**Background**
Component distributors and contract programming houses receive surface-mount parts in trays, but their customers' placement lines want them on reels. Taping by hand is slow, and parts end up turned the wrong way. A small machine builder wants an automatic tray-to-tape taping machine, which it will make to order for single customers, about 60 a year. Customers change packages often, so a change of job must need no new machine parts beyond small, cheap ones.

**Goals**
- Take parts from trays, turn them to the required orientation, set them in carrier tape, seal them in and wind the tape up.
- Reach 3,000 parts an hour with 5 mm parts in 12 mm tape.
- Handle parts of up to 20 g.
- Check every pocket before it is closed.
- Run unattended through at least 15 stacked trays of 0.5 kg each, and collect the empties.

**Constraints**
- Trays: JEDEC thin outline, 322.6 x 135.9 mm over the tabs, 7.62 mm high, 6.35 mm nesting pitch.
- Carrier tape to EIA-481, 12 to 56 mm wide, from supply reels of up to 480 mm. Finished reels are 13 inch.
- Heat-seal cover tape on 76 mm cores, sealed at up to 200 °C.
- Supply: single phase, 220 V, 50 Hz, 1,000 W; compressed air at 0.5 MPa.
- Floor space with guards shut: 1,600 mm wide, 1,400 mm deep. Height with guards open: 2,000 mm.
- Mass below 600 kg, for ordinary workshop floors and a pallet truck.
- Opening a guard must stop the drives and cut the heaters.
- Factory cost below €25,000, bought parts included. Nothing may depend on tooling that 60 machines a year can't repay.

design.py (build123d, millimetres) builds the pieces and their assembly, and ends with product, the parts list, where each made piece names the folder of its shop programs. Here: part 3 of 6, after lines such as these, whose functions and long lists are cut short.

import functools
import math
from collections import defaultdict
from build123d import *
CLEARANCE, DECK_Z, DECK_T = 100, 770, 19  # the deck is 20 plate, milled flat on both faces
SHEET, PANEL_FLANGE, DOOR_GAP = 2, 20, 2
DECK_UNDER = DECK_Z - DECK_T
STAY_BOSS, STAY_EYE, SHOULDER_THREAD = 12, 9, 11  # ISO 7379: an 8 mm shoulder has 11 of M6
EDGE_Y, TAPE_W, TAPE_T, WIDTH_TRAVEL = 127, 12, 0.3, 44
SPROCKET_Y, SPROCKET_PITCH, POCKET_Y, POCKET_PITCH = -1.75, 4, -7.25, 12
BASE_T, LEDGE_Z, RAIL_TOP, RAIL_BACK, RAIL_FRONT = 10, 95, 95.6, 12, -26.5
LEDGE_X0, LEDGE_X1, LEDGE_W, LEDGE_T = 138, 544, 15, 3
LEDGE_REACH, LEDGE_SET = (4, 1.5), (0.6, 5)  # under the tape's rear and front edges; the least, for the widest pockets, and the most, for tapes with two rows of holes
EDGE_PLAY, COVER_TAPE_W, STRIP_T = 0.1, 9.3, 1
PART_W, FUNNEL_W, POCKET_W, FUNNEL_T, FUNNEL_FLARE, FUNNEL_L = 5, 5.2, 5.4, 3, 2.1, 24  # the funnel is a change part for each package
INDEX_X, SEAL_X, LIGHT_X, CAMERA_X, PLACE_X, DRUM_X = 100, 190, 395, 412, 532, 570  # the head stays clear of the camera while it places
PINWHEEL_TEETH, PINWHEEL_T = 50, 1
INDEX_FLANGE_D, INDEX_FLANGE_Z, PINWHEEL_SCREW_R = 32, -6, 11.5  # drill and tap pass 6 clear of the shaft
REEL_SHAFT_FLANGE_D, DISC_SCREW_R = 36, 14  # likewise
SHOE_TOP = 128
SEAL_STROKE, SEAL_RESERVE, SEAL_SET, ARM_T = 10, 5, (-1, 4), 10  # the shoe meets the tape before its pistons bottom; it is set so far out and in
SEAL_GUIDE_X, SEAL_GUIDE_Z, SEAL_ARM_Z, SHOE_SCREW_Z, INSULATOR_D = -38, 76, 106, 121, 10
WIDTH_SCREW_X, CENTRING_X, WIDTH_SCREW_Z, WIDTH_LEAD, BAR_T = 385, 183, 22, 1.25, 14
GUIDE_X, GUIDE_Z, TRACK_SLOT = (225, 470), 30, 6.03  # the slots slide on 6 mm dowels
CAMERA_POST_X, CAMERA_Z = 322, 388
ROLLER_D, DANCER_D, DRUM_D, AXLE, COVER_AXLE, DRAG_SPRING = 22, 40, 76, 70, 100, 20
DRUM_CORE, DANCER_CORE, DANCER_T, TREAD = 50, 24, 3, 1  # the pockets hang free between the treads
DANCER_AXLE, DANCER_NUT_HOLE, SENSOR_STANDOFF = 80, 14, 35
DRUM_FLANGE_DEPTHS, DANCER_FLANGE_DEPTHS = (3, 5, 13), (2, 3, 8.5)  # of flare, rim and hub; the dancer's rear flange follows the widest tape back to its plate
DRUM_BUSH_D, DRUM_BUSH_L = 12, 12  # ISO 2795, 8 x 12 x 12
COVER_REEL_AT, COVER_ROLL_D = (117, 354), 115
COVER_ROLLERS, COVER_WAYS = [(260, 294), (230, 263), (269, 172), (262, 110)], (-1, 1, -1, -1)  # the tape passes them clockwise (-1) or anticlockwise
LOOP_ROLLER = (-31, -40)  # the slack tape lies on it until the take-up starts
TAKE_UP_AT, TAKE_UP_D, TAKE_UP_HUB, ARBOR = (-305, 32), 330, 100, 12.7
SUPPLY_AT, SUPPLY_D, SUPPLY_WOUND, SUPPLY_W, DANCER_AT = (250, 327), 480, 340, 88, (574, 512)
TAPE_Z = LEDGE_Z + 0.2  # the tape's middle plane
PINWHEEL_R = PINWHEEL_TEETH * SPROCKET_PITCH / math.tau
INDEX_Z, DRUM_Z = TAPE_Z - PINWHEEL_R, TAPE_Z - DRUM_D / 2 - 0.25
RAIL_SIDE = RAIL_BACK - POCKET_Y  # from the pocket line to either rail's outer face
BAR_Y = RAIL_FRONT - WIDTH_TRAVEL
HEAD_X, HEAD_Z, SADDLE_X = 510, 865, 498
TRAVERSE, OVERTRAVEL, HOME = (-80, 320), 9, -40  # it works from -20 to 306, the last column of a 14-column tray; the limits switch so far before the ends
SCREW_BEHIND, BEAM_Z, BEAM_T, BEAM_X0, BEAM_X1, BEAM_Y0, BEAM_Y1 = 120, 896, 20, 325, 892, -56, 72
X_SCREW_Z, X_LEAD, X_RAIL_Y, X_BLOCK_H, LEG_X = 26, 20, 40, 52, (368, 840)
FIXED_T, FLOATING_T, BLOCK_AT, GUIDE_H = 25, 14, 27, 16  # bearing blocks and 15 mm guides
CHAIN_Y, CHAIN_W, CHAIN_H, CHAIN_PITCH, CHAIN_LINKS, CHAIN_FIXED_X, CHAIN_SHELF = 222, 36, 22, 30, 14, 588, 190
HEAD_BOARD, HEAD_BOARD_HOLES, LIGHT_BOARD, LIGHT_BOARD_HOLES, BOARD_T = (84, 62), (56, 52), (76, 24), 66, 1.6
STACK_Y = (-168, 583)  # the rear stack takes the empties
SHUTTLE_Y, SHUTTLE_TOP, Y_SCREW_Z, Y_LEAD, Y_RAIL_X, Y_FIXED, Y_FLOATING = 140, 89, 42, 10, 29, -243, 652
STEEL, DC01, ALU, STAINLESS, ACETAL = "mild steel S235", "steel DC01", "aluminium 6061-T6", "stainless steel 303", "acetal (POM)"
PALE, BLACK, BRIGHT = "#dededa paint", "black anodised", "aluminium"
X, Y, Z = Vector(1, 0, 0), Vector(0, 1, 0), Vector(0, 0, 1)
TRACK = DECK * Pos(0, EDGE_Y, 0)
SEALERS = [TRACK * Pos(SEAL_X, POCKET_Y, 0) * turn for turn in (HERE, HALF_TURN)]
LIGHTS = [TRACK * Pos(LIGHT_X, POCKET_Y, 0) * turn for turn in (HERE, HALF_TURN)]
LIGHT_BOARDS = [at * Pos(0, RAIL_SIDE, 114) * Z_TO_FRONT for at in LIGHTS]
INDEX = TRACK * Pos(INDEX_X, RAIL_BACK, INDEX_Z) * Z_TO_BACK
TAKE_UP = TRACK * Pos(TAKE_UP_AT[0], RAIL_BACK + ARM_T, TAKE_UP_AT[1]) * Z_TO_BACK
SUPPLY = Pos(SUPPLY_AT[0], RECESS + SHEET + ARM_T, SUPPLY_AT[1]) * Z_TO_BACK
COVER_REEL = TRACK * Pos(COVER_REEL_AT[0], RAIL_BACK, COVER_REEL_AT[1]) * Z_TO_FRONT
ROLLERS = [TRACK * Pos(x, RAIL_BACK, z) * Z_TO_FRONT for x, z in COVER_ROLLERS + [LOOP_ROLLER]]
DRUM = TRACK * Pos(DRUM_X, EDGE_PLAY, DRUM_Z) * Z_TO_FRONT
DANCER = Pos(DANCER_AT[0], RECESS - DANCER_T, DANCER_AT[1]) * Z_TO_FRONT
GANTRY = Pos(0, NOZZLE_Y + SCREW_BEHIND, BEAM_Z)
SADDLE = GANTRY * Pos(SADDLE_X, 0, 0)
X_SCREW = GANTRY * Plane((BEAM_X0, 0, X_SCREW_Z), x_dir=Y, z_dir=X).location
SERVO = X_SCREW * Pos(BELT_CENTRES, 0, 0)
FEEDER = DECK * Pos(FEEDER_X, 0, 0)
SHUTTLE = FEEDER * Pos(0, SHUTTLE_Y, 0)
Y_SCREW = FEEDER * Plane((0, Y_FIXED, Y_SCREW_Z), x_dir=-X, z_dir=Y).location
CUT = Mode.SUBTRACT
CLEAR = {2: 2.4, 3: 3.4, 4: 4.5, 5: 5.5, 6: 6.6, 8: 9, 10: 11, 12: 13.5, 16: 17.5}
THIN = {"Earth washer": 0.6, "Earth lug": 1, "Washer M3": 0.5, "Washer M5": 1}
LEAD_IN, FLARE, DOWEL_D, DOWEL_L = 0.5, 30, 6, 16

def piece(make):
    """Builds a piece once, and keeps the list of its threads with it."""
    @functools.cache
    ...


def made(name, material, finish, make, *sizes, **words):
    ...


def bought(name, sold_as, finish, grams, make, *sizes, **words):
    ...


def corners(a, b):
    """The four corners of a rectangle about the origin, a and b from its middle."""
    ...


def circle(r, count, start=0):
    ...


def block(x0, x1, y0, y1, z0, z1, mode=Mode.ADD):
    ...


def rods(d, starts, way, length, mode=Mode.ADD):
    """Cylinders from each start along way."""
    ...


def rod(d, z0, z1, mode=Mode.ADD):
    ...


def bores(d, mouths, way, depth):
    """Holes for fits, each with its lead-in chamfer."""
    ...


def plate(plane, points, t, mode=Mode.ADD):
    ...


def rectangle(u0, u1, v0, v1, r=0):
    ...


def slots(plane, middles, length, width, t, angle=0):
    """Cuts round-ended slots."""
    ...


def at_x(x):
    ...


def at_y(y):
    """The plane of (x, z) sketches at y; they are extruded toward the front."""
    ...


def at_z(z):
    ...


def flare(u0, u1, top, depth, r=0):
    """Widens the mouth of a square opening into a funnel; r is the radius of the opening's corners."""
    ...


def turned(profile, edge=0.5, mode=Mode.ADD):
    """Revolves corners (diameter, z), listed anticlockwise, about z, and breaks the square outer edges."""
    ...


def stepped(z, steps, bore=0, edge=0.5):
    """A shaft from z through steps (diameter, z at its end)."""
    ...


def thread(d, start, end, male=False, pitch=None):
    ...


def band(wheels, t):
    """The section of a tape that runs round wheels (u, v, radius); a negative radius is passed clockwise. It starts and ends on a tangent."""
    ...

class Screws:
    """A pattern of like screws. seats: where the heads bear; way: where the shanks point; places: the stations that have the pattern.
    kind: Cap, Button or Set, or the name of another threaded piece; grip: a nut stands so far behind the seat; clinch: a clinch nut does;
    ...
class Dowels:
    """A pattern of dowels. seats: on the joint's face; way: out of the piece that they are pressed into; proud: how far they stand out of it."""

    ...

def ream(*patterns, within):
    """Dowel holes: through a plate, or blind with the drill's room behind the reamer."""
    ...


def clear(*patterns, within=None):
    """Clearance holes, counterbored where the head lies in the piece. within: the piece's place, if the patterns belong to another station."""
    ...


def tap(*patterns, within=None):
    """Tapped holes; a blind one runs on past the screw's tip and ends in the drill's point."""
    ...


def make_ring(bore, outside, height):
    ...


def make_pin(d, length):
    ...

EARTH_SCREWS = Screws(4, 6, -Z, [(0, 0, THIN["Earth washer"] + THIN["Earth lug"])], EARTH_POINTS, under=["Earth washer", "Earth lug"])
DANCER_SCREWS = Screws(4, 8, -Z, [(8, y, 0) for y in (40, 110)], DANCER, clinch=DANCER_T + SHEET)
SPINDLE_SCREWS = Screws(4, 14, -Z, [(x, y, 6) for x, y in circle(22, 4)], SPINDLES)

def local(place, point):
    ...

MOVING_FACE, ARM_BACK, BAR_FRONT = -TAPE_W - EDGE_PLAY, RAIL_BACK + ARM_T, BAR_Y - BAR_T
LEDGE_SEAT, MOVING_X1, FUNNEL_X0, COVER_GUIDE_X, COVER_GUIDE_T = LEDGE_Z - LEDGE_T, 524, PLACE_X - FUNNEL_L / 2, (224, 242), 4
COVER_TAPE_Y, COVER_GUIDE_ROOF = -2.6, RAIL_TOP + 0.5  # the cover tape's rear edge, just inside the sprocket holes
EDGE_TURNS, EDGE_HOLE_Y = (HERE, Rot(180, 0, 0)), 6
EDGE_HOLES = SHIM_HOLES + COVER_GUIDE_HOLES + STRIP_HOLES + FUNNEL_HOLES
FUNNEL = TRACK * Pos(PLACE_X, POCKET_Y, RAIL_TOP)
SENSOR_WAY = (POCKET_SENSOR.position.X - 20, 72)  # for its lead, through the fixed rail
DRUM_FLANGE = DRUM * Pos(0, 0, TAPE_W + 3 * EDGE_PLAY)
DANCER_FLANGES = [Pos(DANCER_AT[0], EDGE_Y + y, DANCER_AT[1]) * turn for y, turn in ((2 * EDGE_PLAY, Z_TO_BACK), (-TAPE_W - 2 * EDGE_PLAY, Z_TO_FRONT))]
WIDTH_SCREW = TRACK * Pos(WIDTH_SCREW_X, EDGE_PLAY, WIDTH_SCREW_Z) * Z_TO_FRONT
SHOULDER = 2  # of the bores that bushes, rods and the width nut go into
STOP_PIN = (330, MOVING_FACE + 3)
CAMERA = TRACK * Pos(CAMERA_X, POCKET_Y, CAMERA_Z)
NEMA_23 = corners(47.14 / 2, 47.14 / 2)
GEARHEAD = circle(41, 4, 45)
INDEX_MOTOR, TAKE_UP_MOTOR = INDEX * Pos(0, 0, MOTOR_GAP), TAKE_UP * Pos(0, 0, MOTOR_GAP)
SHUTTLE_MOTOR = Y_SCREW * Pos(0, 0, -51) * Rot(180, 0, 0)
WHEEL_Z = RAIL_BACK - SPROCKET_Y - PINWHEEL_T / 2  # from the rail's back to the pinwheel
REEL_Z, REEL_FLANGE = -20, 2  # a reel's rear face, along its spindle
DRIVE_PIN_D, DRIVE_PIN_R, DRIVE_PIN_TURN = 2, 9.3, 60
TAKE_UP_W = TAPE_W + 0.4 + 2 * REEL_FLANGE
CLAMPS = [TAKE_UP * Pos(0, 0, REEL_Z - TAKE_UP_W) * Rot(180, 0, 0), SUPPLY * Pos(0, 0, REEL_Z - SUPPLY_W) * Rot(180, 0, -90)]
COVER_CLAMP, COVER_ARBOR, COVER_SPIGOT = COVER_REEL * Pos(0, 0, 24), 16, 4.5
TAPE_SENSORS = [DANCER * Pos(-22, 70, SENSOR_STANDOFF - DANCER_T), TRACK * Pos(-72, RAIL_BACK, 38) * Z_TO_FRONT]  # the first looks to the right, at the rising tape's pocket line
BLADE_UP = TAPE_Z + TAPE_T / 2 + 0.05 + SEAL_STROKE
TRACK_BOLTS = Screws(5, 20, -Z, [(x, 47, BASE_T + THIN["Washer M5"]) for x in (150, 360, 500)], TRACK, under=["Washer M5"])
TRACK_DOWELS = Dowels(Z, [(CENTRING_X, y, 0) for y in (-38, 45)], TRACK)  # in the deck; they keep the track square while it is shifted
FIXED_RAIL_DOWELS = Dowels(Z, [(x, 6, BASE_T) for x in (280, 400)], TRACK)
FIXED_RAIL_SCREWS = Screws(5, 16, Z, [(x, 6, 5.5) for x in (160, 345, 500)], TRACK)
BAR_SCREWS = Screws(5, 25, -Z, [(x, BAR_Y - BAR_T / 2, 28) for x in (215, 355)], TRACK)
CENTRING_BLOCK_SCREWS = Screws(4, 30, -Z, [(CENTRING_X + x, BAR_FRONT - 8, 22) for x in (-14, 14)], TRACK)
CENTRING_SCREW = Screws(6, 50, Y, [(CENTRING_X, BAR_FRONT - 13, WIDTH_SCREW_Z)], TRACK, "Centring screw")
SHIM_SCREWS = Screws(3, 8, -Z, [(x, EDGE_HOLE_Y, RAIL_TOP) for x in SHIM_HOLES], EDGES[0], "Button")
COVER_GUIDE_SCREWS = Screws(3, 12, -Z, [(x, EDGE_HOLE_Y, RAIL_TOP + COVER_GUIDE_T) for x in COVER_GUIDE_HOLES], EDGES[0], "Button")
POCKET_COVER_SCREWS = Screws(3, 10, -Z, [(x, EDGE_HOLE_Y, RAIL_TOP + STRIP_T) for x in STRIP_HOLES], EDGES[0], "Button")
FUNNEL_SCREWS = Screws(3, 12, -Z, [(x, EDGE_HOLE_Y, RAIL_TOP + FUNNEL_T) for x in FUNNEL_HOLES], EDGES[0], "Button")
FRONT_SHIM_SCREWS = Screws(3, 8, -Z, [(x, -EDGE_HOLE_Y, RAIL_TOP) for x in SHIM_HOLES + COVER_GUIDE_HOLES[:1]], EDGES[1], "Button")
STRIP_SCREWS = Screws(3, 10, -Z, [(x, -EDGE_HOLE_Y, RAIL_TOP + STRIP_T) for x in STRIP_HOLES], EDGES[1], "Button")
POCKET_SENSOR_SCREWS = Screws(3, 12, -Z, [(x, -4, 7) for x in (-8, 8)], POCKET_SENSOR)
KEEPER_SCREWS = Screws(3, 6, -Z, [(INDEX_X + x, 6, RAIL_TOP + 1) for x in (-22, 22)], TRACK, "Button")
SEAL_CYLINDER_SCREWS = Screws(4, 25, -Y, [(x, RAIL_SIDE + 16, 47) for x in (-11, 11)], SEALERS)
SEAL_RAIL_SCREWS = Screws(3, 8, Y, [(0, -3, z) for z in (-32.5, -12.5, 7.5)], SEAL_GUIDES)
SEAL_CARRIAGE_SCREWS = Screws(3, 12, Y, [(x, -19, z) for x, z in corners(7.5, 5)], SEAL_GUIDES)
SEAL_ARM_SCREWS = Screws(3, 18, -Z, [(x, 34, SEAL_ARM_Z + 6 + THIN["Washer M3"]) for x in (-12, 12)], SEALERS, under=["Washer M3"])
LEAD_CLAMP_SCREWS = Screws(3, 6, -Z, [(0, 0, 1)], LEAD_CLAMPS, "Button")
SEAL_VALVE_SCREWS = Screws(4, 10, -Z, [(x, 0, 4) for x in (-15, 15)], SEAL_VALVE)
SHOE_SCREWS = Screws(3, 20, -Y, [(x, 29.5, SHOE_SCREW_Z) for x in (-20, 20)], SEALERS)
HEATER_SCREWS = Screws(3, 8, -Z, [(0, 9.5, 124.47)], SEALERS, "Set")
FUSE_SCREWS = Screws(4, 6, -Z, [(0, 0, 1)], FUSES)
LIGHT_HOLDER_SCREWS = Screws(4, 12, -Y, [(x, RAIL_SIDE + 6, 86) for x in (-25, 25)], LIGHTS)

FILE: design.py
LIGHT_BOARD_SCREWS = Screws(3, 8, -Z, [(x, 0, BOARD_T) for x in (-LIGHT_BOARD_HOLES / 2, LIGHT_BOARD_HOLES / 2)], LIGHT_BOARDS, "Button")
COVER_ARM_SCREWS = Screws(5, 20, -Y, [(270 + x, ARM_BACK, 66 + z) for x, z in corners(15, 12)], TRACK)
SPARE_RAIL_SCREWS = Screws(4, 6, Y, [(x, RAIL_FRONT, z) for x, z in ((422, 41), (448, 41), (458, 61))], TRACK, "Button")  # they stand in the holes for other packages' sensors
SPARE_ARM_SCREWS = Screws(4, 8, Y, [(x, RAIL_BACK, z) for x, z in ((263, 215), (281, 215), (263, 196))], TRACK, "Button")  # and these in those for a further guide
TAKE_UP_ARM_SCREWS = Screws(5, 20, -Y, [(x, ARM_BACK, 22.5) for x in (80, 104, 128)], TRACK)
CAMERA_POST_SCREWS = Screws(5, 25, -Y, [(CAMERA_POST_X, RAIL_BACK + 15, z) for z in (45, 78)], TRACK)
CAMERA_ARM_SCREWS = Screws(5, 16, Y, [(CAMERA_POST_X, RAIL_BACK - 5, CAMERA_Z + z) for z in (-12, 12)], TRACK)
CAMERA_SCREWS = Screws(3, 8, X, [(-19.5, 0, z) for z in (-10, 10)], CAMERA)
ROLLER_AXLES = Screws(6, SHOULDER_THREAD, -Z, [(0, 0, 0)], ROLLERS + [DRUM], "Roller axle")
DANCER_AXLE_SCREW = Screws(6, SHOULDER_THREAD, -Z, [(0, 0, 0)], DANCER, "Dancer axle", DANCER_T)
COVER_AXLE_SCREW = Screws(6, SHOULDER_THREAD, -Z, [(0, 0, 0)], COVER_REEL, "Cover axle")
PINWHEEL_SCREWS = Screws(3, 6, Z, [(x, y, -WHEEL_Z - PINWHEEL_T) for x, y in circle(PINWHEEL_SCREW_R, 3)], INDEX)
DISC_SCREWS = Screws(3, 6, Z, [(x, y, REEL_Z + 2) for x, y in circle(DISC_SCREW_R, 3)], [TAKE_UP, SUPPLY], "Button")  # sunk, so that the reel lies on the disc
DRUM_FLANGE_SCREW = Screws(4, 6, -X, [(DRUM_CORE / 2 + 6, 0, 9)], DRUM_FLANGE, "Set")
DANCER_FLANGE_SCREWS = Screws(3, 8, -X, [(DANCER_CORE / 2 + 8, 0, 5.5)], DANCER_FLANGES, "Set")
INDEX_STANDOFFS = Screws(4, 8, -Z, [(x, y, 0) for x, y in NEMA_23], INDEX, "Long standoff")
TAKE_UP_STANDOFFS = Screws(4, 8, -Z, [(x, y, 0) for x, y in GEARHEAD], TAKE_UP, "Long standoff")
STEPPER_SCREWS = Screws(4, 12, -Z, [(x, y, 5) for x, y in NEMA_23], [INDEX_MOTOR, SHUTTLE_MOTOR])
GEARMOTOR_SCREWS = Screws(4, 50, -Z, [(x, y, 42) for x, y in GEARHEAD], TAKE_UP_MOTOR)
THUMB_SCREWS = Screws(4, 12, -X, [(ARBOR / 2 + 12, 0, 13)], CLAMPS, "Thumb screw")
COVER_THUMB_SCREW = Screws(4, 12, -X, [(COVER_ARBOR / 2 + 12, 0, 13)], COVER_CLAMP, "Thumb screw")
INDEX_KNOB_SCREW = Screws(4, 6, -X, [(7.97 / 2 + 6, 0, BAR_Y - RAIL_BACK - 6)], INDEX, "Set")
WIDTH_KNOB_SCREW = Screws(4, 8, -X, [(5.95 / 2 + 8, 0, -BAR_FRONT + 6.5)], WIDTH_SCREW, "Set")
SUPPLY_SENSOR_SCREWS = Screws(3, 16, -Z, [(0, y, 12) for y in (-8, 8)], TAPE_SENSORS[0])
SUPPLY_SENSOR_STANDOFFS = Screws(3, 6, -Z, [(0, seat.position.Y, -SENSOR_STANDOFF) for seat in SUPPLY_SENSOR_SCREWS.seats], TAPE_SENSORS[0], "Sensor standoff", clinch=SHEET)
LOOP_SENSOR_SCREWS = Screws(3, 16, -Z, [(0, y, 12) for y in (-8, 8)], TAPE_SENSORS[1])

TRACK_SLOTS = [seat.position for seat in TRACK_BOLTS.seats] + [local(TRACK, seat.position) for seat in TRACK_DOWELS.seats]


@piece
def make_track_base():
    with BuildPart() as base:
        block(78, 520, BAR_FRONT, 58, 0, BASE_T)
        slots(Plane.XY, [(at.X, at.Y - WIDTH_TRAVEL / 4) for at in TRACK_SLOTS], WIDTH_TRAVEL / 2 + TRACK_SLOT, TRACK_SLOT, BASE_T, 90)
        bores(6, [(*STOP_PIN, BASE_T)], -Z, BASE_T)
        ream(FIXED_RAIL_DOWELS, within=TRACK)
        clear(FIXED_RAIL_SCREWS)
        tap(BAR_SCREWS)
    return base.part


@piece
def make_fixed_rail():
    x1 = DRUM_X + DRUM_D / 2 + 4  # its face is the drum's rear flange
    with BuildPart() as rail:
        plate(at_y(RAIL_BACK), [(70, BASE_T), (x1, BASE_T), (x1, RAIL_TOP), (LEDGE_X1 + 12, RAIL_TOP), (LEDGE_X1 + 4, LEDGE_SEAT, 10),
                                (LEDGE_X0 - 4, LEDGE_SEAT, 10), (LEDGE_X0 - 12, RAIL_TOP), (70, RAIL_TOP)], RAIL_BACK - EDGE_PLAY)
        for d, x, z in [(24, INDEX_X, INDEX_Z), (6, WIDTH_SCREW_X, WIDTH_SCREW_Z), (6, *SENSOR_WAY)] + [(12, x, GUIDE_Z) for x in GUIDE_X]:
            rods(d, [(x, 0, z)], Y, RAIL_BACK, CUT)
        rods(INDEX_FLANGE_D + 2, [(INDEX_X, 0, INDEX_Z)], Y, RAIL_BACK + INDEX_FLANGE_Z + 1, CUT)  # room for the index shaft's flange
        bores(19, [(x, RAIL_BACK, GUIDE_Z) for x in GUIDE_X], -Y, RAIL_BACK - EDGE_PLAY - SHOULDER)
        ream(FIXED_RAIL_DOWELS, within=TRACK)
        tap(FIXED_RAIL_SCREWS, SHIM_SCREWS, COVER_GUIDE_SCREWS, POCKET_COVER_SCREWS, FUNNEL_SCREWS, KEEPER_SCREWS, POCKET_SENSOR_SCREWS, SEAL_CYLINDER_SCREWS, SEAL_RAIL_SCREWS,
            LIGHT_HOLDER_SCREWS, COVER_ARM_SCREWS, TAKE_UP_ARM_SCREWS, CAMERA_POST_SCREWS, ROLLER_AXLES, SPINDLE_SCREWS, INDEX_STANDOFFS, within=TRACK)
    return rail.part


@piece
def make_moving_rail():
    t, low = MOVING_FACE - RAIL_FRONT, BASE_T + 0.5
    with BuildPart() as rail:
        plate(at_y(MOVING_FACE), [(78, low), (MOVING_X1, low), (MOVING_X1, LEDGE_SEAT), (LEDGE_X0 - 4, LEDGE_SEAT, 10), (LEDGE_X0 - 12, RAIL_TOP), (78, RAIL_TOP)], t)
        for d, x, z in [(12, INDEX_X, INDEX_Z), (7, CENTRING_X, WIDTH_SCREW_Z), (9, WIDTH_SCREW_X, WIDTH_SCREW_Z)] + [(6, x, GUIDE_Z) for x in GUIDE_X]:
            rods(d, [(x, RAIL_FRONT, z)], Y, t, CUT)
        bores(14, [(WIDTH_SCREW_X, RAIL_FRONT, WIDTH_SCREW_Z)], Y, t - SHOULDER)
        bores(9.97, [(x, MOVING_FACE, GUIDE_Z) for x in GUIDE_X], -Y, t - SHOULDER)
        tap(FRONT_SHIM_SCREWS, STRIP_SCREWS, SPARE_RAIL_SCREWS, SEAL_CYLINDER_SCREWS, SEAL_RAIL_SCREWS, LIGHT_HOLDER_SCREWS, within=TRACK)
    return rail.part


@piece
def make_ledge():
    """Carries the tape's flange, and is the shoe's anvil; its slots set how far it reaches under the tape."""
    least, most = LEDGE_SET
    with BuildPart() as ledge:
        plate(at_z(-LEDGE_T / 2), rectangle(LEDGE_X0, LEDGE_X1, 0, LEDGE_W, 1), LEDGE_T)
        slots(at_z(-LEDGE_T / 2), [(x, EDGE_PLAY + EDGE_HOLE_Y + (least + most) / 2) for x in EDGE_HOLES], most - least + CLEAR[3], CLEAR[3], LEDGE_T, 90)
    return ledge.part


@piece
def make_edge_shim():
    t = RAIL_TOP - LEDGE_Z
    with BuildPart() as shim:
        plate(at_z(-t / 2), [(LEDGE_X0, 0, 1), (LEDGE_X1 - 3, 0), (LEDGE_X1, 1), (LEDGE_X1, 11, 1), (LEDGE_X0, 11, 1)], t)
        rods(CLEAR[3], [(x, EDGE_HOLE_Y, -t / 2) for x in EDGE_HOLES], Z, t, CUT)
    return shim.part


@piece
def make_front_bar():
    with BuildPart() as bar:
        block(165, 405, BAR_FRONT, BAR_Y, BASE_T, 34)
        rods(6, [(WIDTH_SCREW_X, BAR_FRONT, WIDTH_SCREW_Z)], Y, BAR_T, CUT)
        clear(BAR_SCREWS)
        tap(CENTRING_SCREW)
    return bar.part


@piece
def make_centring_block():
    """With its bolts slack, the track is pushed back along its dowels against this block's screw, which sets the pocket line under the nozzles."""
    with BuildPart() as anchor:
        block(CENTRING_X - 20, CENTRING_X + 20, BAR_FRONT - 13, BAR_FRONT - 3, 0, 30)
        clear(CENTRING_BLOCK_SCREWS, CENTRING_SCREW)
    return anchor.part


@piece
def make_width_screw():
    with BuildPart() as screw:
        stepped(-10, [(5.95, 0.1), (8, -BAR_Y), (5.95, -BAR_FRONT + 12)], edge=0.4)
        thread(8, (0, 0, 0.1), (0, 0, -BAR_Y), True)
    return screw.part


@piece
def make_width_nut():
    with BuildPart() as nut:
        stepped(EDGE_PLAY - MOVING_FACE + SHOULDER, [(14.04, EDGE_PLAY - RAIL_FRONT)], 8)
        thread(8, (0, 0, EDGE_PLAY - RAIL_FRONT), (0, 0, EDGE_PLAY - MOVING_FACE + SHOULDER))
    return nut.part


@piece
def make_width_knob():
    with BuildPart() as knob:
        stepped(-BAR_FRONT + 0.5, [(28, -BAR_FRONT + 12.5)], 6)
        tap(WIDTH_KNOB_SCREW)
    return knob.part


@piece
def make_index_knob():
    z = BAR_Y - RAIL_BACK - 2
    with BuildPart() as knob:
        stepped(z - 18, [(42, z - 8), (20, z)], 8, 1)
        rods(9, [(x, y, z - 18) for x, y in circle(20, 7)], Z, 10, CUT)
        tap(INDEX_KNOB_SCREW)
    return knob.part


@piece
def make_tape_strip():
    """Holds the tape's front flange down on the ledge."""
    with BuildPart() as strip:
        plate(at_z(RAIL_TOP), rectangle(292, FUNNEL_X0 - 1, -12, 0.6, 1), STRIP_T)
        clear(STRIP_SCREWS)
    return strip.part


@piece
def make_pocket_cover():
    """Keeps the parts in their pockets from the funnel to the cover tape; the camera looks through its window."""
    with BuildPart() as cover:
        plate(at_z(RAIL_TOP), rectangle(COVER_GUIDE_X[1] + 8, FUNNEL_X0 - 0.5, MOVING_FACE + 0.8, 11, 1), STRIP_T)
        plate(at_z(RAIL_TOP), rectangle(CAMERA_X - 5, CAMERA_X + 5, MOVING_FACE, -3.5, 1), STRIP_T, CUT)
        clear(POCKET_COVER_SCREWS, within=TRACK)
    return cover.part


@piece
def make_funnel():
    """It lies over the pocket at the place point. A part that hangs up to 1.3 off the nozzle's middle slides to the middle on its way down."""
    with BuildPart() as funnel:
        plate(Plane.XY, rectangle(-FUNNEL_L / 2, FUNNEL_L / 2, -TAPE_W - POCKET_Y, 11 - POCKET_Y, 1), FUNNEL_T)
        block(*(-FUNNEL_W / 2, FUNNEL_W / 2) * 2, 0, FUNNEL_T, CUT)
        flare(-FUNNEL_W / 2, FUNNEL_W / 2, FUNNEL_T, FUNNEL_FLARE)
        clear(FUNNEL_SCREWS, within=FUNNEL)
    return funnel.part


@piece
def make_cover_guide():
    """Its groove lays the cover tape on the carrier, just before the shoes; a change part for each width."""
    with BuildPart() as guide:
        block(*COVER_GUIDE_X, MOVING_FACE - 2, 11, RAIL_TOP, RAIL_TOP + COVER_GUIDE_T)
        block(*COVER_GUIDE_X, COVER_TAPE_Y - COVER_TAPE_W - 0.05, COVER_TAPE_Y + 0.05, RAIL_TOP, COVER_GUIDE_ROOF, CUT)
        clear(COVER_GUIDE_SCREWS, within=TRACK)
    return guide.part


@piece
def make_pocket_sensor():
    """It looks up between the rails; the tape index homes on a pocket's edge."""
    with BuildPart() as sensor:
        block(-12, 12, -10, 10, 0, 10.5)
        clear(POCKET_SENSOR_SCREWS)
    return sensor.part


@piece
def make_keeper():  # holds the tape on the pinwheel
    with BuildPart() as keeper:
        plate(at_z(RAIL_TOP), rectangle(INDEX_X - 28, INDEX_X + 34, -9, 11, 1), 1)
        slots(at_z(RAIL_TOP), [(INDEX_X, SPROCKET_Y)], 26, 2, 1)
        clear(KEEPER_SCREWS)
    return keeper.part


@piece
def make_pinwheel():
    root, tip = PINWHEEL_R - 0.25, PINWHEEL_R + 1.1
    tooth = [Vector(root, -0.55), Vector(tip, -0.35), Vector(tip, 0.35), Vector(root, 0.55)]
    with BuildPart() as wheel:
        plate(at_z(-WHEEL_Z - PINWHEEL_T), [tuple(p.rotate(Axis.Z, 360 * (k + 0.5) / PINWHEEL_TEETH))[:2] for k in range(PINWHEEL_TEETH) for p in tooth], PINWHEEL_T)
        rod(8.2, -20, 0, CUT)
        clear(PINWHEEL_SCREWS)
    return wheel.part


@piece
def make_index_shaft():
    with BuildPart() as shaft:
        stepped(BAR_Y - RAIL_BACK - 19, [(7.97, -WHEEL_Z), (INDEX_FLANGE_D, INDEX_FLANGE_Z), (ARBOR, 0), (10, 41)], edge=0.4)
        tap(PINWHEEL_SCREWS)
    return shaft.part


@piece
def make_reel_shaft():
    with BuildPart() as shaft:
        stepped(-140, [(ARBOR - 0.03, REEL_Z + 4), (REEL_SHAFT_FLANGE_D, -ARM_T - 1), (ARBOR, 0), (10, 41)], edge=0.4)
        tap(DISC_SCREWS)
    return shaft.part


@piece
def make_spindle_housing():
    with BuildPart() as housing:
        turned([(26, 0), (54, 0), (54, 6), (34, 6), (34, 30), (20, 30), (20, 26), (26, 26)], 0.4)
        clear(SPINDLE_SCREWS)
    return housing.part


@piece
def make_reel_disc():
    with BuildPart() as disc:
        rod(210, REEL_Z, REEL_Z + 4)
        rod(13, REEL_Z, REEL_Z + 4, CUT)
        rods(DRIVE_PIN_D, [(*circle(DRIVE_PIN_R, 1, DRIVE_PIN_TURN)[0], REEL_Z)], Z, 4, CUT)
        clear(DISC_SCREWS)
    return disc.part


@piece
def make_drive_pin():
    """Its tip goes into a reel's key slot, 1.5 wide at the least (EIA-481)."""
    shank = DRIVE_PIN_D + 0.02
    with BuildPart() as pin:
        turned([(0, -2.5), (1.4, -2.5), (1.4, -0.1), (shank, 0.6), (shank, 4), (0, 4)], 0.2)
    return pin.part


@piece
def make_reel_clamp(arbor, screw, spigot=0):
    """spigot: its length in the 76 mm core of a roll, which is then carried at both ends, whatever its width."""
    with BuildPart() as clamp:
        stepped(-spigot, [(76, 0)] * bool(spigot) + [(90, 5), (30, 21)], arbor + 0.1)
        tap(screw)
    return clamp.part


def arbor_hole(z0, z1):
    """EIA-481: a 13 mm hole with three key slots, out to a diameter of 20.2."""
    rod(13, z0, z1, CUT)
    with Locations((0, 0, z0)):
        with PolarLocations(0, 3, DRIVE_PIN_TURN):
            Box(20.2 / 2, 2, z1 - z0, align=(Align.MIN, Align.CENTER, Align.MIN), mode=CUT)


@piece
def make_take_up_reel():
    with BuildPart() as reel:
        stepped(REEL_Z - TAKE_UP_W, [(TAKE_UP_D, REEL_Z - TAKE_UP_W + REEL_FLANGE), (TAKE_UP_HUB, REEL_Z - REEL_FLANGE), (TAKE_UP_D, REEL_Z)], edge=0)
        for turn in (-100, 20, 140):
            with BuildSketch(at_z(REEL_Z).rotated((0, 0, turn))):
                Polygon((0, 0), (200, -115), (200, 115), align=None)
                Circle(132, mode=Mode.INTERSECT)
                Circle(58, mode=CUT)
            extrude(amount=-TAKE_UP_W, mode=CUT)
        arbor_hole(REEL_Z - TAKE_UP_W, REEL_Z)
    return reel.part


@piece
def make_supply_reel():
    with BuildPart() as reel:
        stepped(REEL_Z - SUPPLY_W, [(SUPPLY_D, REEL_Z - SUPPLY_W + 4), (100, REEL_Z - 4), (SUPPLY_D, REEL_Z)], edge=0)
        slots(at_z(REEL_Z - SUPPLY_W), circle(85, 2, -30), 58, 22, 4, -30)
        arbor_hole(REEL_Z - SUPPLY_W, REEL_Z)
    return reel.part


@piece
def make_wound(bore, outside, z0, z1):
    with BuildPart() as roll:
        stepped(z0, [(outside, z1)], bore, 0)
    return roll.part


@piece
def make_carrier_tape():  # its pockets are drawn only along the track
    off = 0.25
    wheels = [(SUPPLY_AT[0], SUPPLY_AT[1] - DECK_Z, SUPPLY_WOUND / 2 + off), (DANCER_AT[0], DANCER_AT[1] - DECK_Z, DANCER_D / 2 + off), (DRUM_X, DRUM_Z, DRUM_D / 2 + off),
              (INDEX_X, INDEX_Z, PINWHEEL_R), (*TAKE_UP_AT, TAKE_UP_HUB / 2 + off)]
    pockets = [(x, POCKET_Y) for x in range(PLACE_X + 2 * POCKET_PITCH, LEDGE_X0 + 5, -POCKET_PITCH)]
    with BuildPart() as tape:
        extrude(Plane.XZ * band(wheels, TAPE_T), TAPE_W, dir=-Y)
        with Locations(*[(x, y, TAPE_Z - 1) for x, y in pockets]):
            Box(6, 6, 2)
        with Locations(*[(x, y, TAPE_Z - 0.7) for x, y in pockets]):
            Box(POCKET_W, POCKET_W, 2, mode=CUT)
        rods(1.5, [(x, SPROCKET_Y, LEDGE_Z) for x in range(INDEX_X + 18, DRUM_X, SPROCKET_PITCH)], Z, 1, CUT)
        block(INDEX_X - 15, INDEX_X + 15, SPROCKET_Y - 0.75, SPROCKET_Y + 0.75, INDEX_Z, RAIL_TOP, CUT)  # the holes on the pinwheel run together
    return tape.part


@piece
def make_cover_tape():  # it ends where it leaves its guide, before the shoes
    r = ROLLER_D / 2 + 0.2
    wheels = [(*COVER_REEL_AT, -COVER_ROLL_D / 2 - 0.1), *[(x, z, r * way) for (x, z), way in zip(COVER_ROLLERS, COVER_WAYS)], *[(x, COVER_GUIDE_ROOF + 1, -1.11) for x in COVER_GUIDE_X[::-1]]]
    with BuildPart() as tape:
        extrude(at_y(COVER_TAPE_Y) * band(wheels, 0.2), COVER_TAPE_W, dir=-Y)
    return tape.part


@piece
def make_roller(d, axle=AXLE):
    with BuildPart() as roller:
        stepped(0.3, [(d, axle - 0.3)], 8.1)
    return roller.part


@piece
def make_drum():
    """An idler on two bushes; its tread carries the tape's sprocket flange."""
    with BuildPart() as drum:
        stepped(EDGE_PLAY, [(DRUM_D, 3), (DRUM_CORE, AXLE - EDGE_PLAY)], DRUM_BUSH_D, 0.3)
    return drum.part

@piece
def make_flange(core, d, rim, screw, depths=DRUM_FLANGE_DEPTHS):
    """Its tread carries one edge of the tape, and its flared face leads the tape in from the side."""
    flared, back, hub = depths
    with BuildPart() as flange:
        turned([(core + 0.1, -TREAD), (d, -TREAD), (d, 0), (d + 3, 0), (rim, flared), (rim, back), (core + 14, back), (core + 14, hub), (core + 0.1, hub)], 0.3)
        tap(screw)
    return flange.part


@piece
def make_guide_ring():
    with BuildPart() as ring:
        Torus(ROLLER_D / 2 + 0.8, 1)
    return ring.part


@piece
def make_cable_clip():
    with BuildPart() as clip:
        plate(at_x(-6), rectangle(0, 28, -12, 12, 2), 12)
        plate(at_x(-6), rectangle(12, 25, -9, 9, 3), 12, CUT)
    return clip.part


@piece
def make_cover_hub():
    with BuildPart() as hub:
        stepped(0, [(20, 10), (90, 14.5), (76, 19), (COVER_ARBOR, COVER_AXLE - DRAG_SPRING)], 8.1)
    return hub.part


@piece
def make_take_up_arm():
    (x, z), (lx, lz) = TAKE_UP_AT, LOOP_ROLLER
    with BuildPart() as arm:
        plate(at_y(ARM_BACK), [(x - 40, z - 40, 8), (x + 40, z - 40, 8), (x + 40, 11, 4), (lx - 2, 11, 4), (lx - 13, lz - 11, 8), (lx + 11, lz - 13, 8), (-8, 11, 4), (138, 11, 2), (138, 34, 2),
                               (64, 34, 4), (64, 64, 4), (x + 40, 64, 4), (x + 40, z + 40, 3), (x - 40, z + 40, 8)], ARM_T)
        rods(24, [(x, RAIL_BACK, z)], Y, ARM_T, CUT)
        slots(at_y(ARM_BACK), [(-130, 38)], 80, 22, ARM_T)
        clear(TAKE_UP_ARM_SCREWS)
        tap(SPINDLE_SCREWS, TAKE_UP_STANDOFFS, ROLLER_AXLES, LOOP_SENSOR_SCREWS, within=TRACK)
    return arm.part


@piece
def make_cover_arm():
    x, z = COVER_REEL_AT
    with BuildPart() as arm:
        plate(at_y(ARM_BACK), [(243, 42, 2), (297, 42, 2), (297, 212, 10), (244, 265, 3), (274, 295, 8), (260, 309, 8), (230, 279, 3), (x + 2, z + 38, 22), (x - 34, z + 2, 22), (243, 196, 10)], ARM_T)
        clear(COVER_ARM_SCREWS)
        tap(ROLLER_AXLES, COVER_AXLE_SCREW, SPARE_ARM_SCREWS, within=TRACK)
    return arm.part


@piece
def make_dancer_plate():
    with BuildPart() as bracket:
        plate(at_z(-DANCER_T), [(-22, -40, 10), (22, -40, 10), (22, 125, 4), (-6, 125, 4), (-6, 24, 4), (-22, 14, 10)], DANCER_T)
        clear(DANCER_SCREWS, DANCER_AXLE_SCREW)
    return bracket.part


@piece
def make_tape_sensor():
    with BuildPart() as sensor:
        block(-10, 10, -14, 14, 0, 12)
        clear(LOOP_SENSOR_SCREWS)
    return sensor.part


@piece
def make_camera_post():
    with BuildPart() as post:
        block(CAMERA_POST_X - 12.5, CAMERA_POST_X + 12.5, RAIL_BACK, RAIL_BACK + 15, 30, CAMERA_Z + 24)
        clear(CAMERA_POST_SCREWS)
        tap(CAMERA_ARM_SCREWS)
    return post.part


@piece
def make_camera_arm():
    """Its front leg carries the camera; the slots let it follow the pocket line of wider tapes."""
    x, y, travel = CAMERA_X - 14.5, RAIL_BACK - 5, WIDTH_TRAVEL / 2
    front = POCKET_Y - travel - 6
    with BuildPart() as arm:
        plate(at_z(CAMERA_Z - 22), [(CAMERA_POST_X - 12, y), (x - 5, y, 3), (x - 5, front), (x, front), (x, RAIL_BACK), (CAMERA_POST_X - 12, RAIL_BACK)], 44)
        slots(at_y(RAIL_BACK), [(365, CAMERA_Z + z) for z in (-12, 12)], 34, 5.5, 5)
        slots(at_x(x - 5), [(POCKET_Y - travel / 2, CAMERA_Z + z) for z in (-10, 10)], travel + CLEAR[3], CLEAR[3], 5)
        clear(CAMERA_ARM_SCREWS, within=TRACK)
    return arm.part


@piece
def make_camera():
    with BuildPart() as camera:
        plate(at_z(-20), rectangle(-14.5, 14.5, -14.5, 14.5, 2), 42)
        rod(12, 22, 40)  # plug
        rod(25.4, -20, -16, CUT)
        thread(25.4, (0, 0, -20), (0, 0, -16), pitch=0.794)  # C-mount
        tap(CAMERA_SCREWS)
    return camera.part


@piece
def make_lens():
    with BuildPart() as lens:
        stepped(-50, [(28, -38), (26, -34), (28, -20), (25.4, -16.5)])
        rod(22, -50, -47, CUT)
        thread(25.4, (0, 0, -20), (0, 0, -16.5), True, 0.794)
    return lens.part


@piece
def make_light_holder():
    with BuildPart() as holder:
        block(-40, 40, RAIL_SIDE, RAIL_SIDE + 6, 79, 128)
        clear(LIGHT_HOLDER_SCREWS)
        tap(LIGHT_BOARD_SCREWS, within=LIGHTS[0])
    return holder.part


@piece
def make_board(size, holes):
    with BuildPart() as board:
        plate(Plane.XY, rectangle(-size[0] / 2, size[0] / 2, -size[1] / 2, size[1] / 2), BOARD_T)
        rods(3.2, [(x, y, 0) for x, y in holes], Z, BOARD_T, CUT)
    return board.part


def pistons(starts, way, bore, rod_d, reach, mode=Mode.ADD, stroke=0):
    """Pistons with their rods; with a stroke, the room that they run in. starts: their blind ends at rest."""
    play = 0.1 * bool(stroke)
    rods(bore + play, [Vector(p) + way * min(stroke, 0) for p in starts], way, 4 + abs(stroke), mode)
    rods(rod_d + play, starts, way, reach, mode)


SEAL_PISTONS = [(x, RAIL_SIDE + 10, 70) for x in (-8, 8)]


@piece
def make_seal_cylinder():
    with BuildPart() as cylinder_body:
        block(-16, 16, RAIL_SIDE, RAIL_SIDE + 20, 35, 94 - SEAL_STROKE - SEAL_RESERVE)
        pistons(SEAL_PISTONS, Z, 12, 6, 24, CUT, -SEAL_STROKE - SEAL_RESERVE)
        for side in (-1, 1):
            rods(9, [(16 * side, RAIL_SIDE + 10, 56)], X * side, 9)  # throttles
        clear(SEAL_CYLINDER_SCREWS)
    return cylinder_body.part


@piece
def make_seal_slide():
    with BuildPart() as slide:
        block(-16, 16, RAIL_SIDE + 1, RAIL_SIDE + 20, 94, 100)
        pistons(SEAL_PISTONS, Z, 12, 6, 24)
        tap(SEAL_ARM_SCREWS)
    return slide.part


@piece
def make_seal_carriage():
    """It runs on a rail beside the cylinder, which takes the blade's 1.5 N m off the piston rods."""
    x = SEAL_GUIDE_X
    with BuildPart() as carriage:
        plate(at_y(RAIL_SIDE + 19), [(x - 11, SEAL_GUIDE_Z - 10), (x + 11, SEAL_GUIDE_Z - 10), (x + 11, 80, 3.5), (-20, 80), (-20, 100, 3.5), (16, 100), (16, SEAL_ARM_Z), (x - 11, SEAL_ARM_Z)], 9)
        clear(SEAL_CARRIAGE_SCREWS, SEAL_ARM_SCREWS, within=SEALERS[0])
    return carriage.part


@piece
def make_seal_arm():
    (out, inward), lip = SEAL_SET, SHOE_SCREW_Z + INSULATOR_D / 2
    with BuildPart() as arm:
        plate(at_x(-26), [(23.5, SEAL_ARM_Z), (44, SEAL_ARM_Z), (44, SEAL_ARM_Z + 6), (29.5, SEAL_ARM_Z + 6), (29.5, lip + 4), (20.5, lip + 4), (20.5, lip), (23.5, lip)], 52)
        slots(at_z(SEAL_ARM_Z), [(seat.position.X, seat.position.Y + (out + inward) / 2) for seat in SEAL_ARM_SCREWS.seats], 4 + inward - out, 4, 6, 90)  # they set the blade on the cover tape's edge
        clear(SHOE_SCREWS)
        tap(LEAD_CLAMP_SCREWS, within=SEALERS[0])
    return arm.part


@piece
def make_lead_clamp():
    with BuildPart() as clamp:
        block(-4, 4, -3, 8.5, 0, 1)
        rods(8.6, [(-4, 8.5, 4.5)], X, 8)
        rods(7, [(-4, 8.5, 4.5)], X, 8, CUT)
        clear(LEAD_CLAMP_SCREWS)
    return clamp.part


@piece
def make_seal_valve():
    with BuildPart() as valve:
        block(-20, 20, -10, 10, 0, 4)
        block(-9, 9, -30, 30, 0, 28)
        block(-8, 8, 4, 26, 28, 52)  # coil
        clear(SEAL_VALVE_SCREWS)
    return valve.part


@piece
def make_seal_shoe():
    """Two insulators lie between its foot and the arm's lip; they keep it level, and pass the sealing force on without friction."""
    foot = SHOE_SCREW_Z - INSULATOR_D / 2
    with BuildPart() as shoe:
        plate(at_x(-30), [(3.35, BLADE_UP), (4.35, BLADE_UP), (4.35, 109, 0.5), (18.5, 109), (18.5, foot), (15.5, foot, 0.5), (15.5, SHOE_TOP), (3.35, SHOE_TOP)], 60)
        rods(6, [(-30, 9.5, 113.5)], X, 60, CUT)
        tap(SHOE_SCREWS, HEATER_SCREWS)
        tap(EARTH_SCREWS, FUSE_SCREWS, within=SEALERS[0])
    return shoe.part


@piece
def make_thermal_fuse():
    with BuildPart() as fuse:
        plate(Plane.XY, rectangle(-4.5, 19, -4.5, 4.5, 1), 1)
        block(5, 19, -4, 4, 0, 6)
        clear(FUSE_SCREWS)
    return fuse.part


@piece
def make_heater():
    with BuildPart() as heater:
        rods(5.94, [(-30, 9.5, 113.5)], X, 60)
    return heater.part


@piece
def make_stepper():
    """NEMA 23, with its encoder at the back."""
    with BuildPart() as motor:
        plate(Plane.XY, rectangle(-28.2, 28.2, -28.2, 28.2, 4), 56)
        rod(38.1, -1.6, 0)
        plate(at_z(56), rectangle(-19, 19, -19, 19, 6), 14)
        with Locations(*[(x * 1.05, y * 1.05, 31) for x, y in NEMA_23]):
            Box(12, 12, 52, mode=CUT)
        rod(30.4, 8, 48, CUT)
        rod(8.06, -1.6, 54, CUT)
        clear(STEPPER_SCREWS)
    return motor.part


@piece
def make_rotor(d, out, body, z0, z1, end, bore=0):
    with BuildPart() as rotor:
        stepped(-out, [(d, z0 + 0.05), (body, z1 - 0.05), (d, end)], bore, 0)
    return rotor.part


@piece
def make_coupling(d, length, first, second):
    """A clamp hub at each end."""
    with BuildPart() as coupling:
        turned([(first, 0), (d, 0), (d, 8), (d - 3, 8), (d - 3, length - 8), (d, length - 8), (d, length), (second, length), (second, length / 2 - 2), (first, length / 2 - 2)], 0)
    return coupling.part


@piece
def make_gearmotor():
    with BuildPart() as motor:
        plate(Plane.XY, rectangle(-35, 35, -35, 35, 5), 42)
        stepped(42, [(68, 122)], edge=2)
        rod(30.4, 8, 30, CUT)
        rod(10.06, 0, 36, CUT)
        clear(GEARMOTOR_SCREWS)
    return motor.part


made("Track base", STEEL, "blackened steel", make_track_base)
made("Fixed rail", "steel C45", "blackened steel", make_fixed_rail)
made("Moving rail", "steel C45", "blackened steel", make_moving_rail)
made("Front bar", ALU, BLACK, make_front_bar)
made("Centring block", ALU, BLACK, make_centring_block)
made("Width screw", STAINLESS, "stainless steel", make_width_screw)
made("Width nut", "brass C360", "brass", make_width_nut)
made("Tape strip", "stainless steel 304", "stainless steel", make_tape_strip)
made("Ledge", "stainless steel 304", "stainless steel", make_ledge)
made("Edge shim", "stainless steel 304", "stainless steel", make_edge_shim)
made("Pocket cover", "stainless steel 304", "stainless steel", make_pocket_cover)
made("Funnel", "stainless steel 304", "stainless steel", make_funnel)
made("Cover guide", STAINLESS, "stainless steel", make_cover_guide)
made("Keeper", "stainless steel 304", "stainless steel", make_keeper)
made("Pinwheel", "stainless steel 304", "stainless steel", make_pinwheel)
made("Index shaft", "alloy steel 42CrMo4", "blackened steel", make_index_shaft)
made("Reel shaft", "alloy steel 42CrMo4", "blackened steel", make_reel_shaft)
made("Spindle housing", ALU, BLACK, make_spindle_housing)
made("Bearing spacer", ALU, BRIGHT, make_ring, 21, 25.8, 10)
made("Reel disc", "aluminium 5052-H32", BLACK, make_reel_disc)
made("Drive pin", "alloy steel 42CrMo4", "blackened steel", make_drive_pin)
made("Reel clamp", ALU, BLACK, make_reel_clamp, ARBOR, THUMB_SCREWS)
made("Cover clamp", ALU, BLACK, make_reel_clamp, COVER_ARBOR, COVER_THUMB_SCREW, COVER_SPIGOT)
made("Roller", ACETAL, "white plastic", make_roller, ROLLER_D)
made("Dancer roller", ACETAL, "black plastic", make_roller, DANCER_CORE, DANCER_AXLE)
made("Infeed drum", ALU, BLACK, make_drum)
made("Drum flange", ALU, BLACK, make_flange, DRUM_CORE, DRUM_D, DRUM_D + 8, DRUM_FLANGE_SCREW)
made("Dancer flange", ALU, BLACK, make_flange, DANCER_CORE, DANCER_D, DANCER_D + 20, DANCER_FLANGE_SCREWS, DANCER_FLANGE_DEPTHS)
made("Cover hub", ACETAL, "#2c3448 plastic", make_cover_hub)
made("Drag spring", "stainless steel 304", "stainless steel", make_wound, 9.6, 11.6, 0, DRAG_SPRING)
made("Take-up arm", ALU, BLACK, make_take_up_arm)
made("Cover arm", ALU, BLACK, make_cover_arm)
made("Dancer plate", ALU, BLACK, make_dancer_plate)
made("Camera post", ALU, BRIGHT, make_camera_post)
made("Camera arm", ALU, BRIGHT, make_camera_arm)
made("Light holder", ACETAL, "white plastic", make_light_holder)
made("Light board", "FR4", "white plastic", make_board, LIGHT_BOARD, ((-LIGHT_BOARD_HOLES / 2, 0), (LIGHT_BOARD_HOLES / 2, 0)))
made("Seal arm", ALU, BLACK, make_seal_arm)
made("Seal carriage", ALU, BLACK, make_seal_carriage)
made("Seal shoe", "tool steel O1", "steel", make_seal_shoe)
bought("Width knob", "knurled knob 28, bore 6", "black plastic", 12, make_width_knob)
bought("Index knob", "star knob 42, bore 8", "#e02838 plastic", 20, make_index_knob)
bought("Stop pin", "ISO2338 6x16", None, 0, make_pin, 6, 16)
bought("Guide rod", "hardened ground shaft 10 x 110", "chrome", 68, make_pin, 10, 110)
bought("Linear bush", "linear ball bush LM10LUU, 10 x 19 x 55", "steel", 62, make_ring, 10.04, 18.97, 55)
bought("Drum bush", "sintered bronze bush 8 x 12 x 12", "bronze", 5, make_ring, 8.03, DRUM_BUSH_D + 0.04, DRUM_BUSH_L)
bought("Take-up reel", "13 inch reel for 12 mm tape", "#33477a plastic", 210, make_take_up_reel, prop=True)
bought("Supply reel", "cardboard reel 480 of level-wound carrier tape", "#b08452 plastic", 500, make_supply_reel, prop=True)
bought("Supply winding", "cardboard reel 480 of level-wound carrier tape", "black plastic", 1500, make_wound, 100, SUPPLY_WOUND, REEL_Z - SUPPLY_W + 4, REEL_Z - 4, prop=True)
bought("Cover tape roll", "roll of heat-seal cover tape 9.3 wide", "#c8c4bc plastic", 70, make_wound, 76.2, COVER_ROLL_D, 14.5, 24, prop=True)
bought("Carrier tape", "embossed carrier tape 12 mm, EIA-481", "black plastic", 8, make_carrier_tape, prop=True, flexible=True, material="PS")
bought("Cover tape", "heat-seal cover tape 9.3 wide", "clear", 1, make_cover_tape, prop=True, flexible=True, material="PET")
bought("Tape sensor", "photoelectric tape sensor 24 V", "#a81c28 plastic", 20, make_tape_sensor)
bought("Camera", "GigE camera 29 x 29, C-mount, PoE 3 W", "#3f74c4 paint", 70, make_camera)
bought("Lens", "C-mount lens 16 mm", "black paint", 55, make_lens)
bought("Seal cylinder", "twin-rod air cylinder 12 x 15, spring return", "aluminium", 75, make_seal_cylinder)
bought("Seal slide", "twin-rod air cylinder 12 x 15, spring return", "steel", 25, make_seal_slide)
bought("Seal valve", "solenoid valve 3/2, 24 V 1 W, shut without power, two outlets", "aluminium", 85, make_seal_valve)
bought("Insulator", "steatite spacer 10 x 3.4 x 8", "white paint", 1.5, make_ring, CLEAR[3], INSULATOR_D, 8)
bought("Lead clamp", "stainless P-clip 7", "stainless steel", 1.5, make_lead_clamp)
bought("Pocket sensor", "reflective laser sensor 24 V", "black plastic", 8, make_pocket_sensor)
bought("Heater", "cartridge heater 6 x 60, 230 V 80 W, with thermocouple", "stainless steel", 10, make_heater)
bought("Thermal fuse", "thermal fuse 240 C, 250 V 10 A, in a ceramic holder", "white paint", 4, make_thermal_fuse)
bought("Stepper", "closed-loop stepper NEMA 23, 1.2 N m, 48 V 3 A", "black paint", 620, make_stepper)
bought("Stepper rotor", "closed-loop stepper NEMA 23, 1.2 N m, 48 V 3 A", "steel", 230, make_rotor, 8, 21, 30, 8, 48, 53)
bought("Coupling", "disc coupling 25 x 25 with clamp hubs, bores 10 and 8", "aluminium", 28, make_coupling, 25, 25, 10, 8)
bought("Screw coupling", "disc coupling 25 x 25 with clamp hubs, bores 8", "aluminium", 29, make_coupling, 25, 25, 8, 8)
bought("Gearmotor", "gearmotor 230 V 15 W, 50:1, 30 rpm", "#4a4e54 paint", 1500, make_gearmotor)
bought("Gearmotor shaft", "gearmotor 230 V 15 W, 50:1, 30 rpm", "steel", 140, make_rotor, 10, 21, 30, 8, 30, 35)
bought("Slip clutch", "magnetic slip clutch 0.3 N m with clamp hubs, bores 10", "aluminium", 120, make_coupling, 42, 26, 10, 10)
bought("Shaft collar", "clamp collar 30, bore 10", "blackened steel", 40, make_ring, 10, 30, 9)
bought("Drag washer", "self-adhesive felt washer 11 x 30 x 3", "#d8d4c8 felt", 1, make_wound, 11, 30, 29.5, 32, material="felt")
bought("Shaft spacer", "spacer sleeve 10 x 14 x 5", "steel", 3, make_ring, 10.1, 14, 5)
bought("Guide ring", "O-ring 21.5 x 2", "black rubber", 0.3, make_guide_ring, material="rubber NBR")
bought("Cable clip", "self-adhesive cable clip", "black plastic", 3, make_cable_clip)


# ---------------------------------------------------------------- traverse
X_RAILS = [GANTRY * Pos(358, y, 0) for y in (-X_RAIL_Y, X_RAIL_Y)]
X_BLOCKS = [SADDLE * Pos(x, y, 0) for y in (-X_RAIL_Y, X_RAIL_Y) for x in (-BLOCK_AT, BLOCK_AT)]
Y_RAILS = [FEEDER * Pos(x, -216, 0) * Rot(0, 0, 90) for x in (-Y_RAIL_X, Y_RAIL_X)]
Y_BLOCKS = [SHUTTLE * Pos(x, y, 0) * Rot(0, 0, 90) for x in (-Y_RAIL_X, Y_RAIL_X) for y in (-BLOCK_AT, BLOCK_AT)]
X_RAIL_L, Y_RAIL_L, SADDLE_L, SADDLE_TOP = 520, 864, 2 * (BLOCK_AT + 21), 30
RAIL_W, RAIL_PITCH, RAIL_HOLE, RAIL_SHOULDER = 15, 40, 3.5, 2  # MGN15
X_SPAN, Y_SPAN = BEAM_X1 - FLOATING_T - BEAM_X0, Y_FLOATING - Y_FIXED  # from bearing block to bearing block
X_NUT = X_SCREW * Pos(0, 0, SADDLE_X - SADDLE_L / 2 - BEAM_X0)
Y_NUT = Y_SCREW * Pos(0, 0, SHUTTLE_Y - 11 - Y_FIXED)
# Limit, home, limit; each switches as the saddle's edge reaches its middle. From 800 mm/s the servo stops in 3.2 mm, and 4 more for its 5 ms of delay.
SENSORS = [GANTRY * Pos(SADDLE_X + x, 64, 0) for x in (TRAVERSE[0] + OVERTRAVEL - SADDLE_L / 2, HOME - SADDLE_L / 2, TRAVERSE[1] - OVERTRAVEL + SADDLE_L / 2)]
SENSORS += [FEEDER * Pos(0, y, 0) * Rot(0, 0, 90) for y in (STACK_Y[0] - 34, STACK_Y[0] + 40, STACK_Y[1] + 34)]  # front station, home, rear station
COVER_TOP = X_BLOCK_H + SHEET
CHAIN_RISE = CHAIN_H / 2 + 1
CHAIN_LOW, CHAIN_HIGH = BEAM_Z + COVER_TOP + CHAIN_RISE, HEAD_Z + CHAIN_SHELF + CHAIN_RISE
CHAIN_MOVING_X = HEAD_X - 10
CHAIN_ENDS = [Pos(x, CHAIN_Y, z) for x, z in ((CHAIN_FIXED_X, CHAIN_LOW), (CHAIN_MOVING_X, CHAIN_HIGH))]
PULLEY_Z, PULLEY_W = -30, 18
BELT_GUARD = X_SCREW * Pos(42, 0, -35)

LEG_FOOT_SCREWS = Screws(8, 35, Z, [(x, y, DECK_UNDER - BEAM_Z) for x in LEG_X for y in (-14, 40)], GANTRY)
BEAM_SCREWS = Screws(8, 25, -Z, [(x, y, -9) for x in LEG_X for y in (-14, 18)], GANTRY)
LEG_DOWELS = Dowels(Z, [(x, y, DECK_Z - BEAM_Z) for x in LEG_X for y in (-1, 27)], GANTRY)
BEAM_DOWELS = Dowels(Z, [(x, 2, -BEAM_T) for x in LEG_X], GANTRY)
X_BLOCK_DOWELS = Dowels(Y, [(x, -X_SCREW_Z, z) for z in (FIXED_T / 2, X_SPAN + FLOATING_T / 2) for x in (-12, 12)], X_SCREW)
Y_BLOCK_DOWELS = Dowels(Y, [(x, -Y_SCREW_Z, z) for z in (FIXED_T / 2, Y_SPAN + FLOATING_T / 2) for x in (-12, 12)], Y_SCREW)
Y_RAIL_DOWELS = Dowels(Z, [(x, (RAIL_W + DOWEL_D) / 2, 0) for x in (32, 432, 832)], Y_RAILS[0], 3.5)  # the left rail is pushed against them, and the other follows it
X_RAIL_SCREWS = Screws(3, 12, -Z, [(x, 0, 5.5) for x in range(20, X_RAIL_L, RAIL_PITCH)], X_RAILS)
Y_RAIL_SCREWS = Screws(3, 12, -Z, [(x, 0, 5.5) for x in range(12, Y_RAIL_L, RAIL_PITCH)], Y_RAILS)
X_BLOCK_SCREWS = Screws(3, 12, -Z, [(x, y, GUIDE_H + 8) for x, y in corners(10, 12.5)], X_BLOCKS)
Y_BLOCK_SCREWS = Screws(3, 12, -Z, [(x, y, GUIDE_H + 8) for x, y in corners(10, 12.5)], Y_BLOCKS)
X_BLOCK_BOLTS = Screws(5, 50, -Y, [(x, 14, z) for z in (FIXED_T / 2, X_SPAN + FLOATING_T / 2) for x in (-24, 24)], X_SCREW)
Y_BLOCK_BOLTS = Screws(5, 50, -Y, [(x, -2, z) for z, half in ((FIXED_T - 7, 34), (Y_SPAN + FLOATING_T / 2, 24)) for x in (-half, half)], Y_SCREW)
MOTOR_PLATE_SCREWS = Screws(5, 20, Z, [(x, y, -8 - THIN["Washer M5"]) for x, y in corners(36, 12)], X_SCREW, "Button", under=["Washer M5"])
SERVO_SCREWS = Screws(5, 14, -Z, [(x, y, 7) for x, y in circle(35, 4, 45)], SERVO)
GUARD_STANDOFFS = Screws(4, 8, Z, [(x, 0, -8) for x in (-36, 60)], X_SCREW, "Guard standoff")
BELT_GUARD_SCREWS = Screws(4, 8, Z, [(x - 42, 0, 0) for x in (-36, 60)], BELT_GUARD, "Button")
X_NUT_SCREWS = Screws(5, 20, Z, [(x, y, -10) for x, y in circle(19, 4, 45)], X_NUT)
Y_NUT_SCREWS = Screws(4, 20, Z, [(x, y, -10) for x, y in circle(16, 4, 45)], Y_NUT)
FIXED_BUMPER = Screws(4, 6, -Z, [(-37, -3, FIXED_T)], X_SCREW, "Long bumper")
FLOATING_BUMPER = Screws(4, 6, Z, [(-37, -3, X_SPAN)], X_SCREW, "Bumper")
BEAM_COVER_SCREWS = Screws(4, 8, -Z, [(x, y, COVER_TOP) for x in (BEAM_X0 + FIXED_T - 6, BEAM_X1 - FLOATING_T / 2) for y in (-38, 38)], GANTRY, "Button")
SENSOR_SCREWS = Screws(3, 16, -Z, [(x, 0, 9) for x in (-9, 9)], SENSORS)
CHAIN_SCREWS = Screws(4, 8, -Z, [(-22, y, 3 - CHAIN_RISE) for y in (-8, 8)], CHAIN_ENDS, "Button", clinch=3 + SHEET)
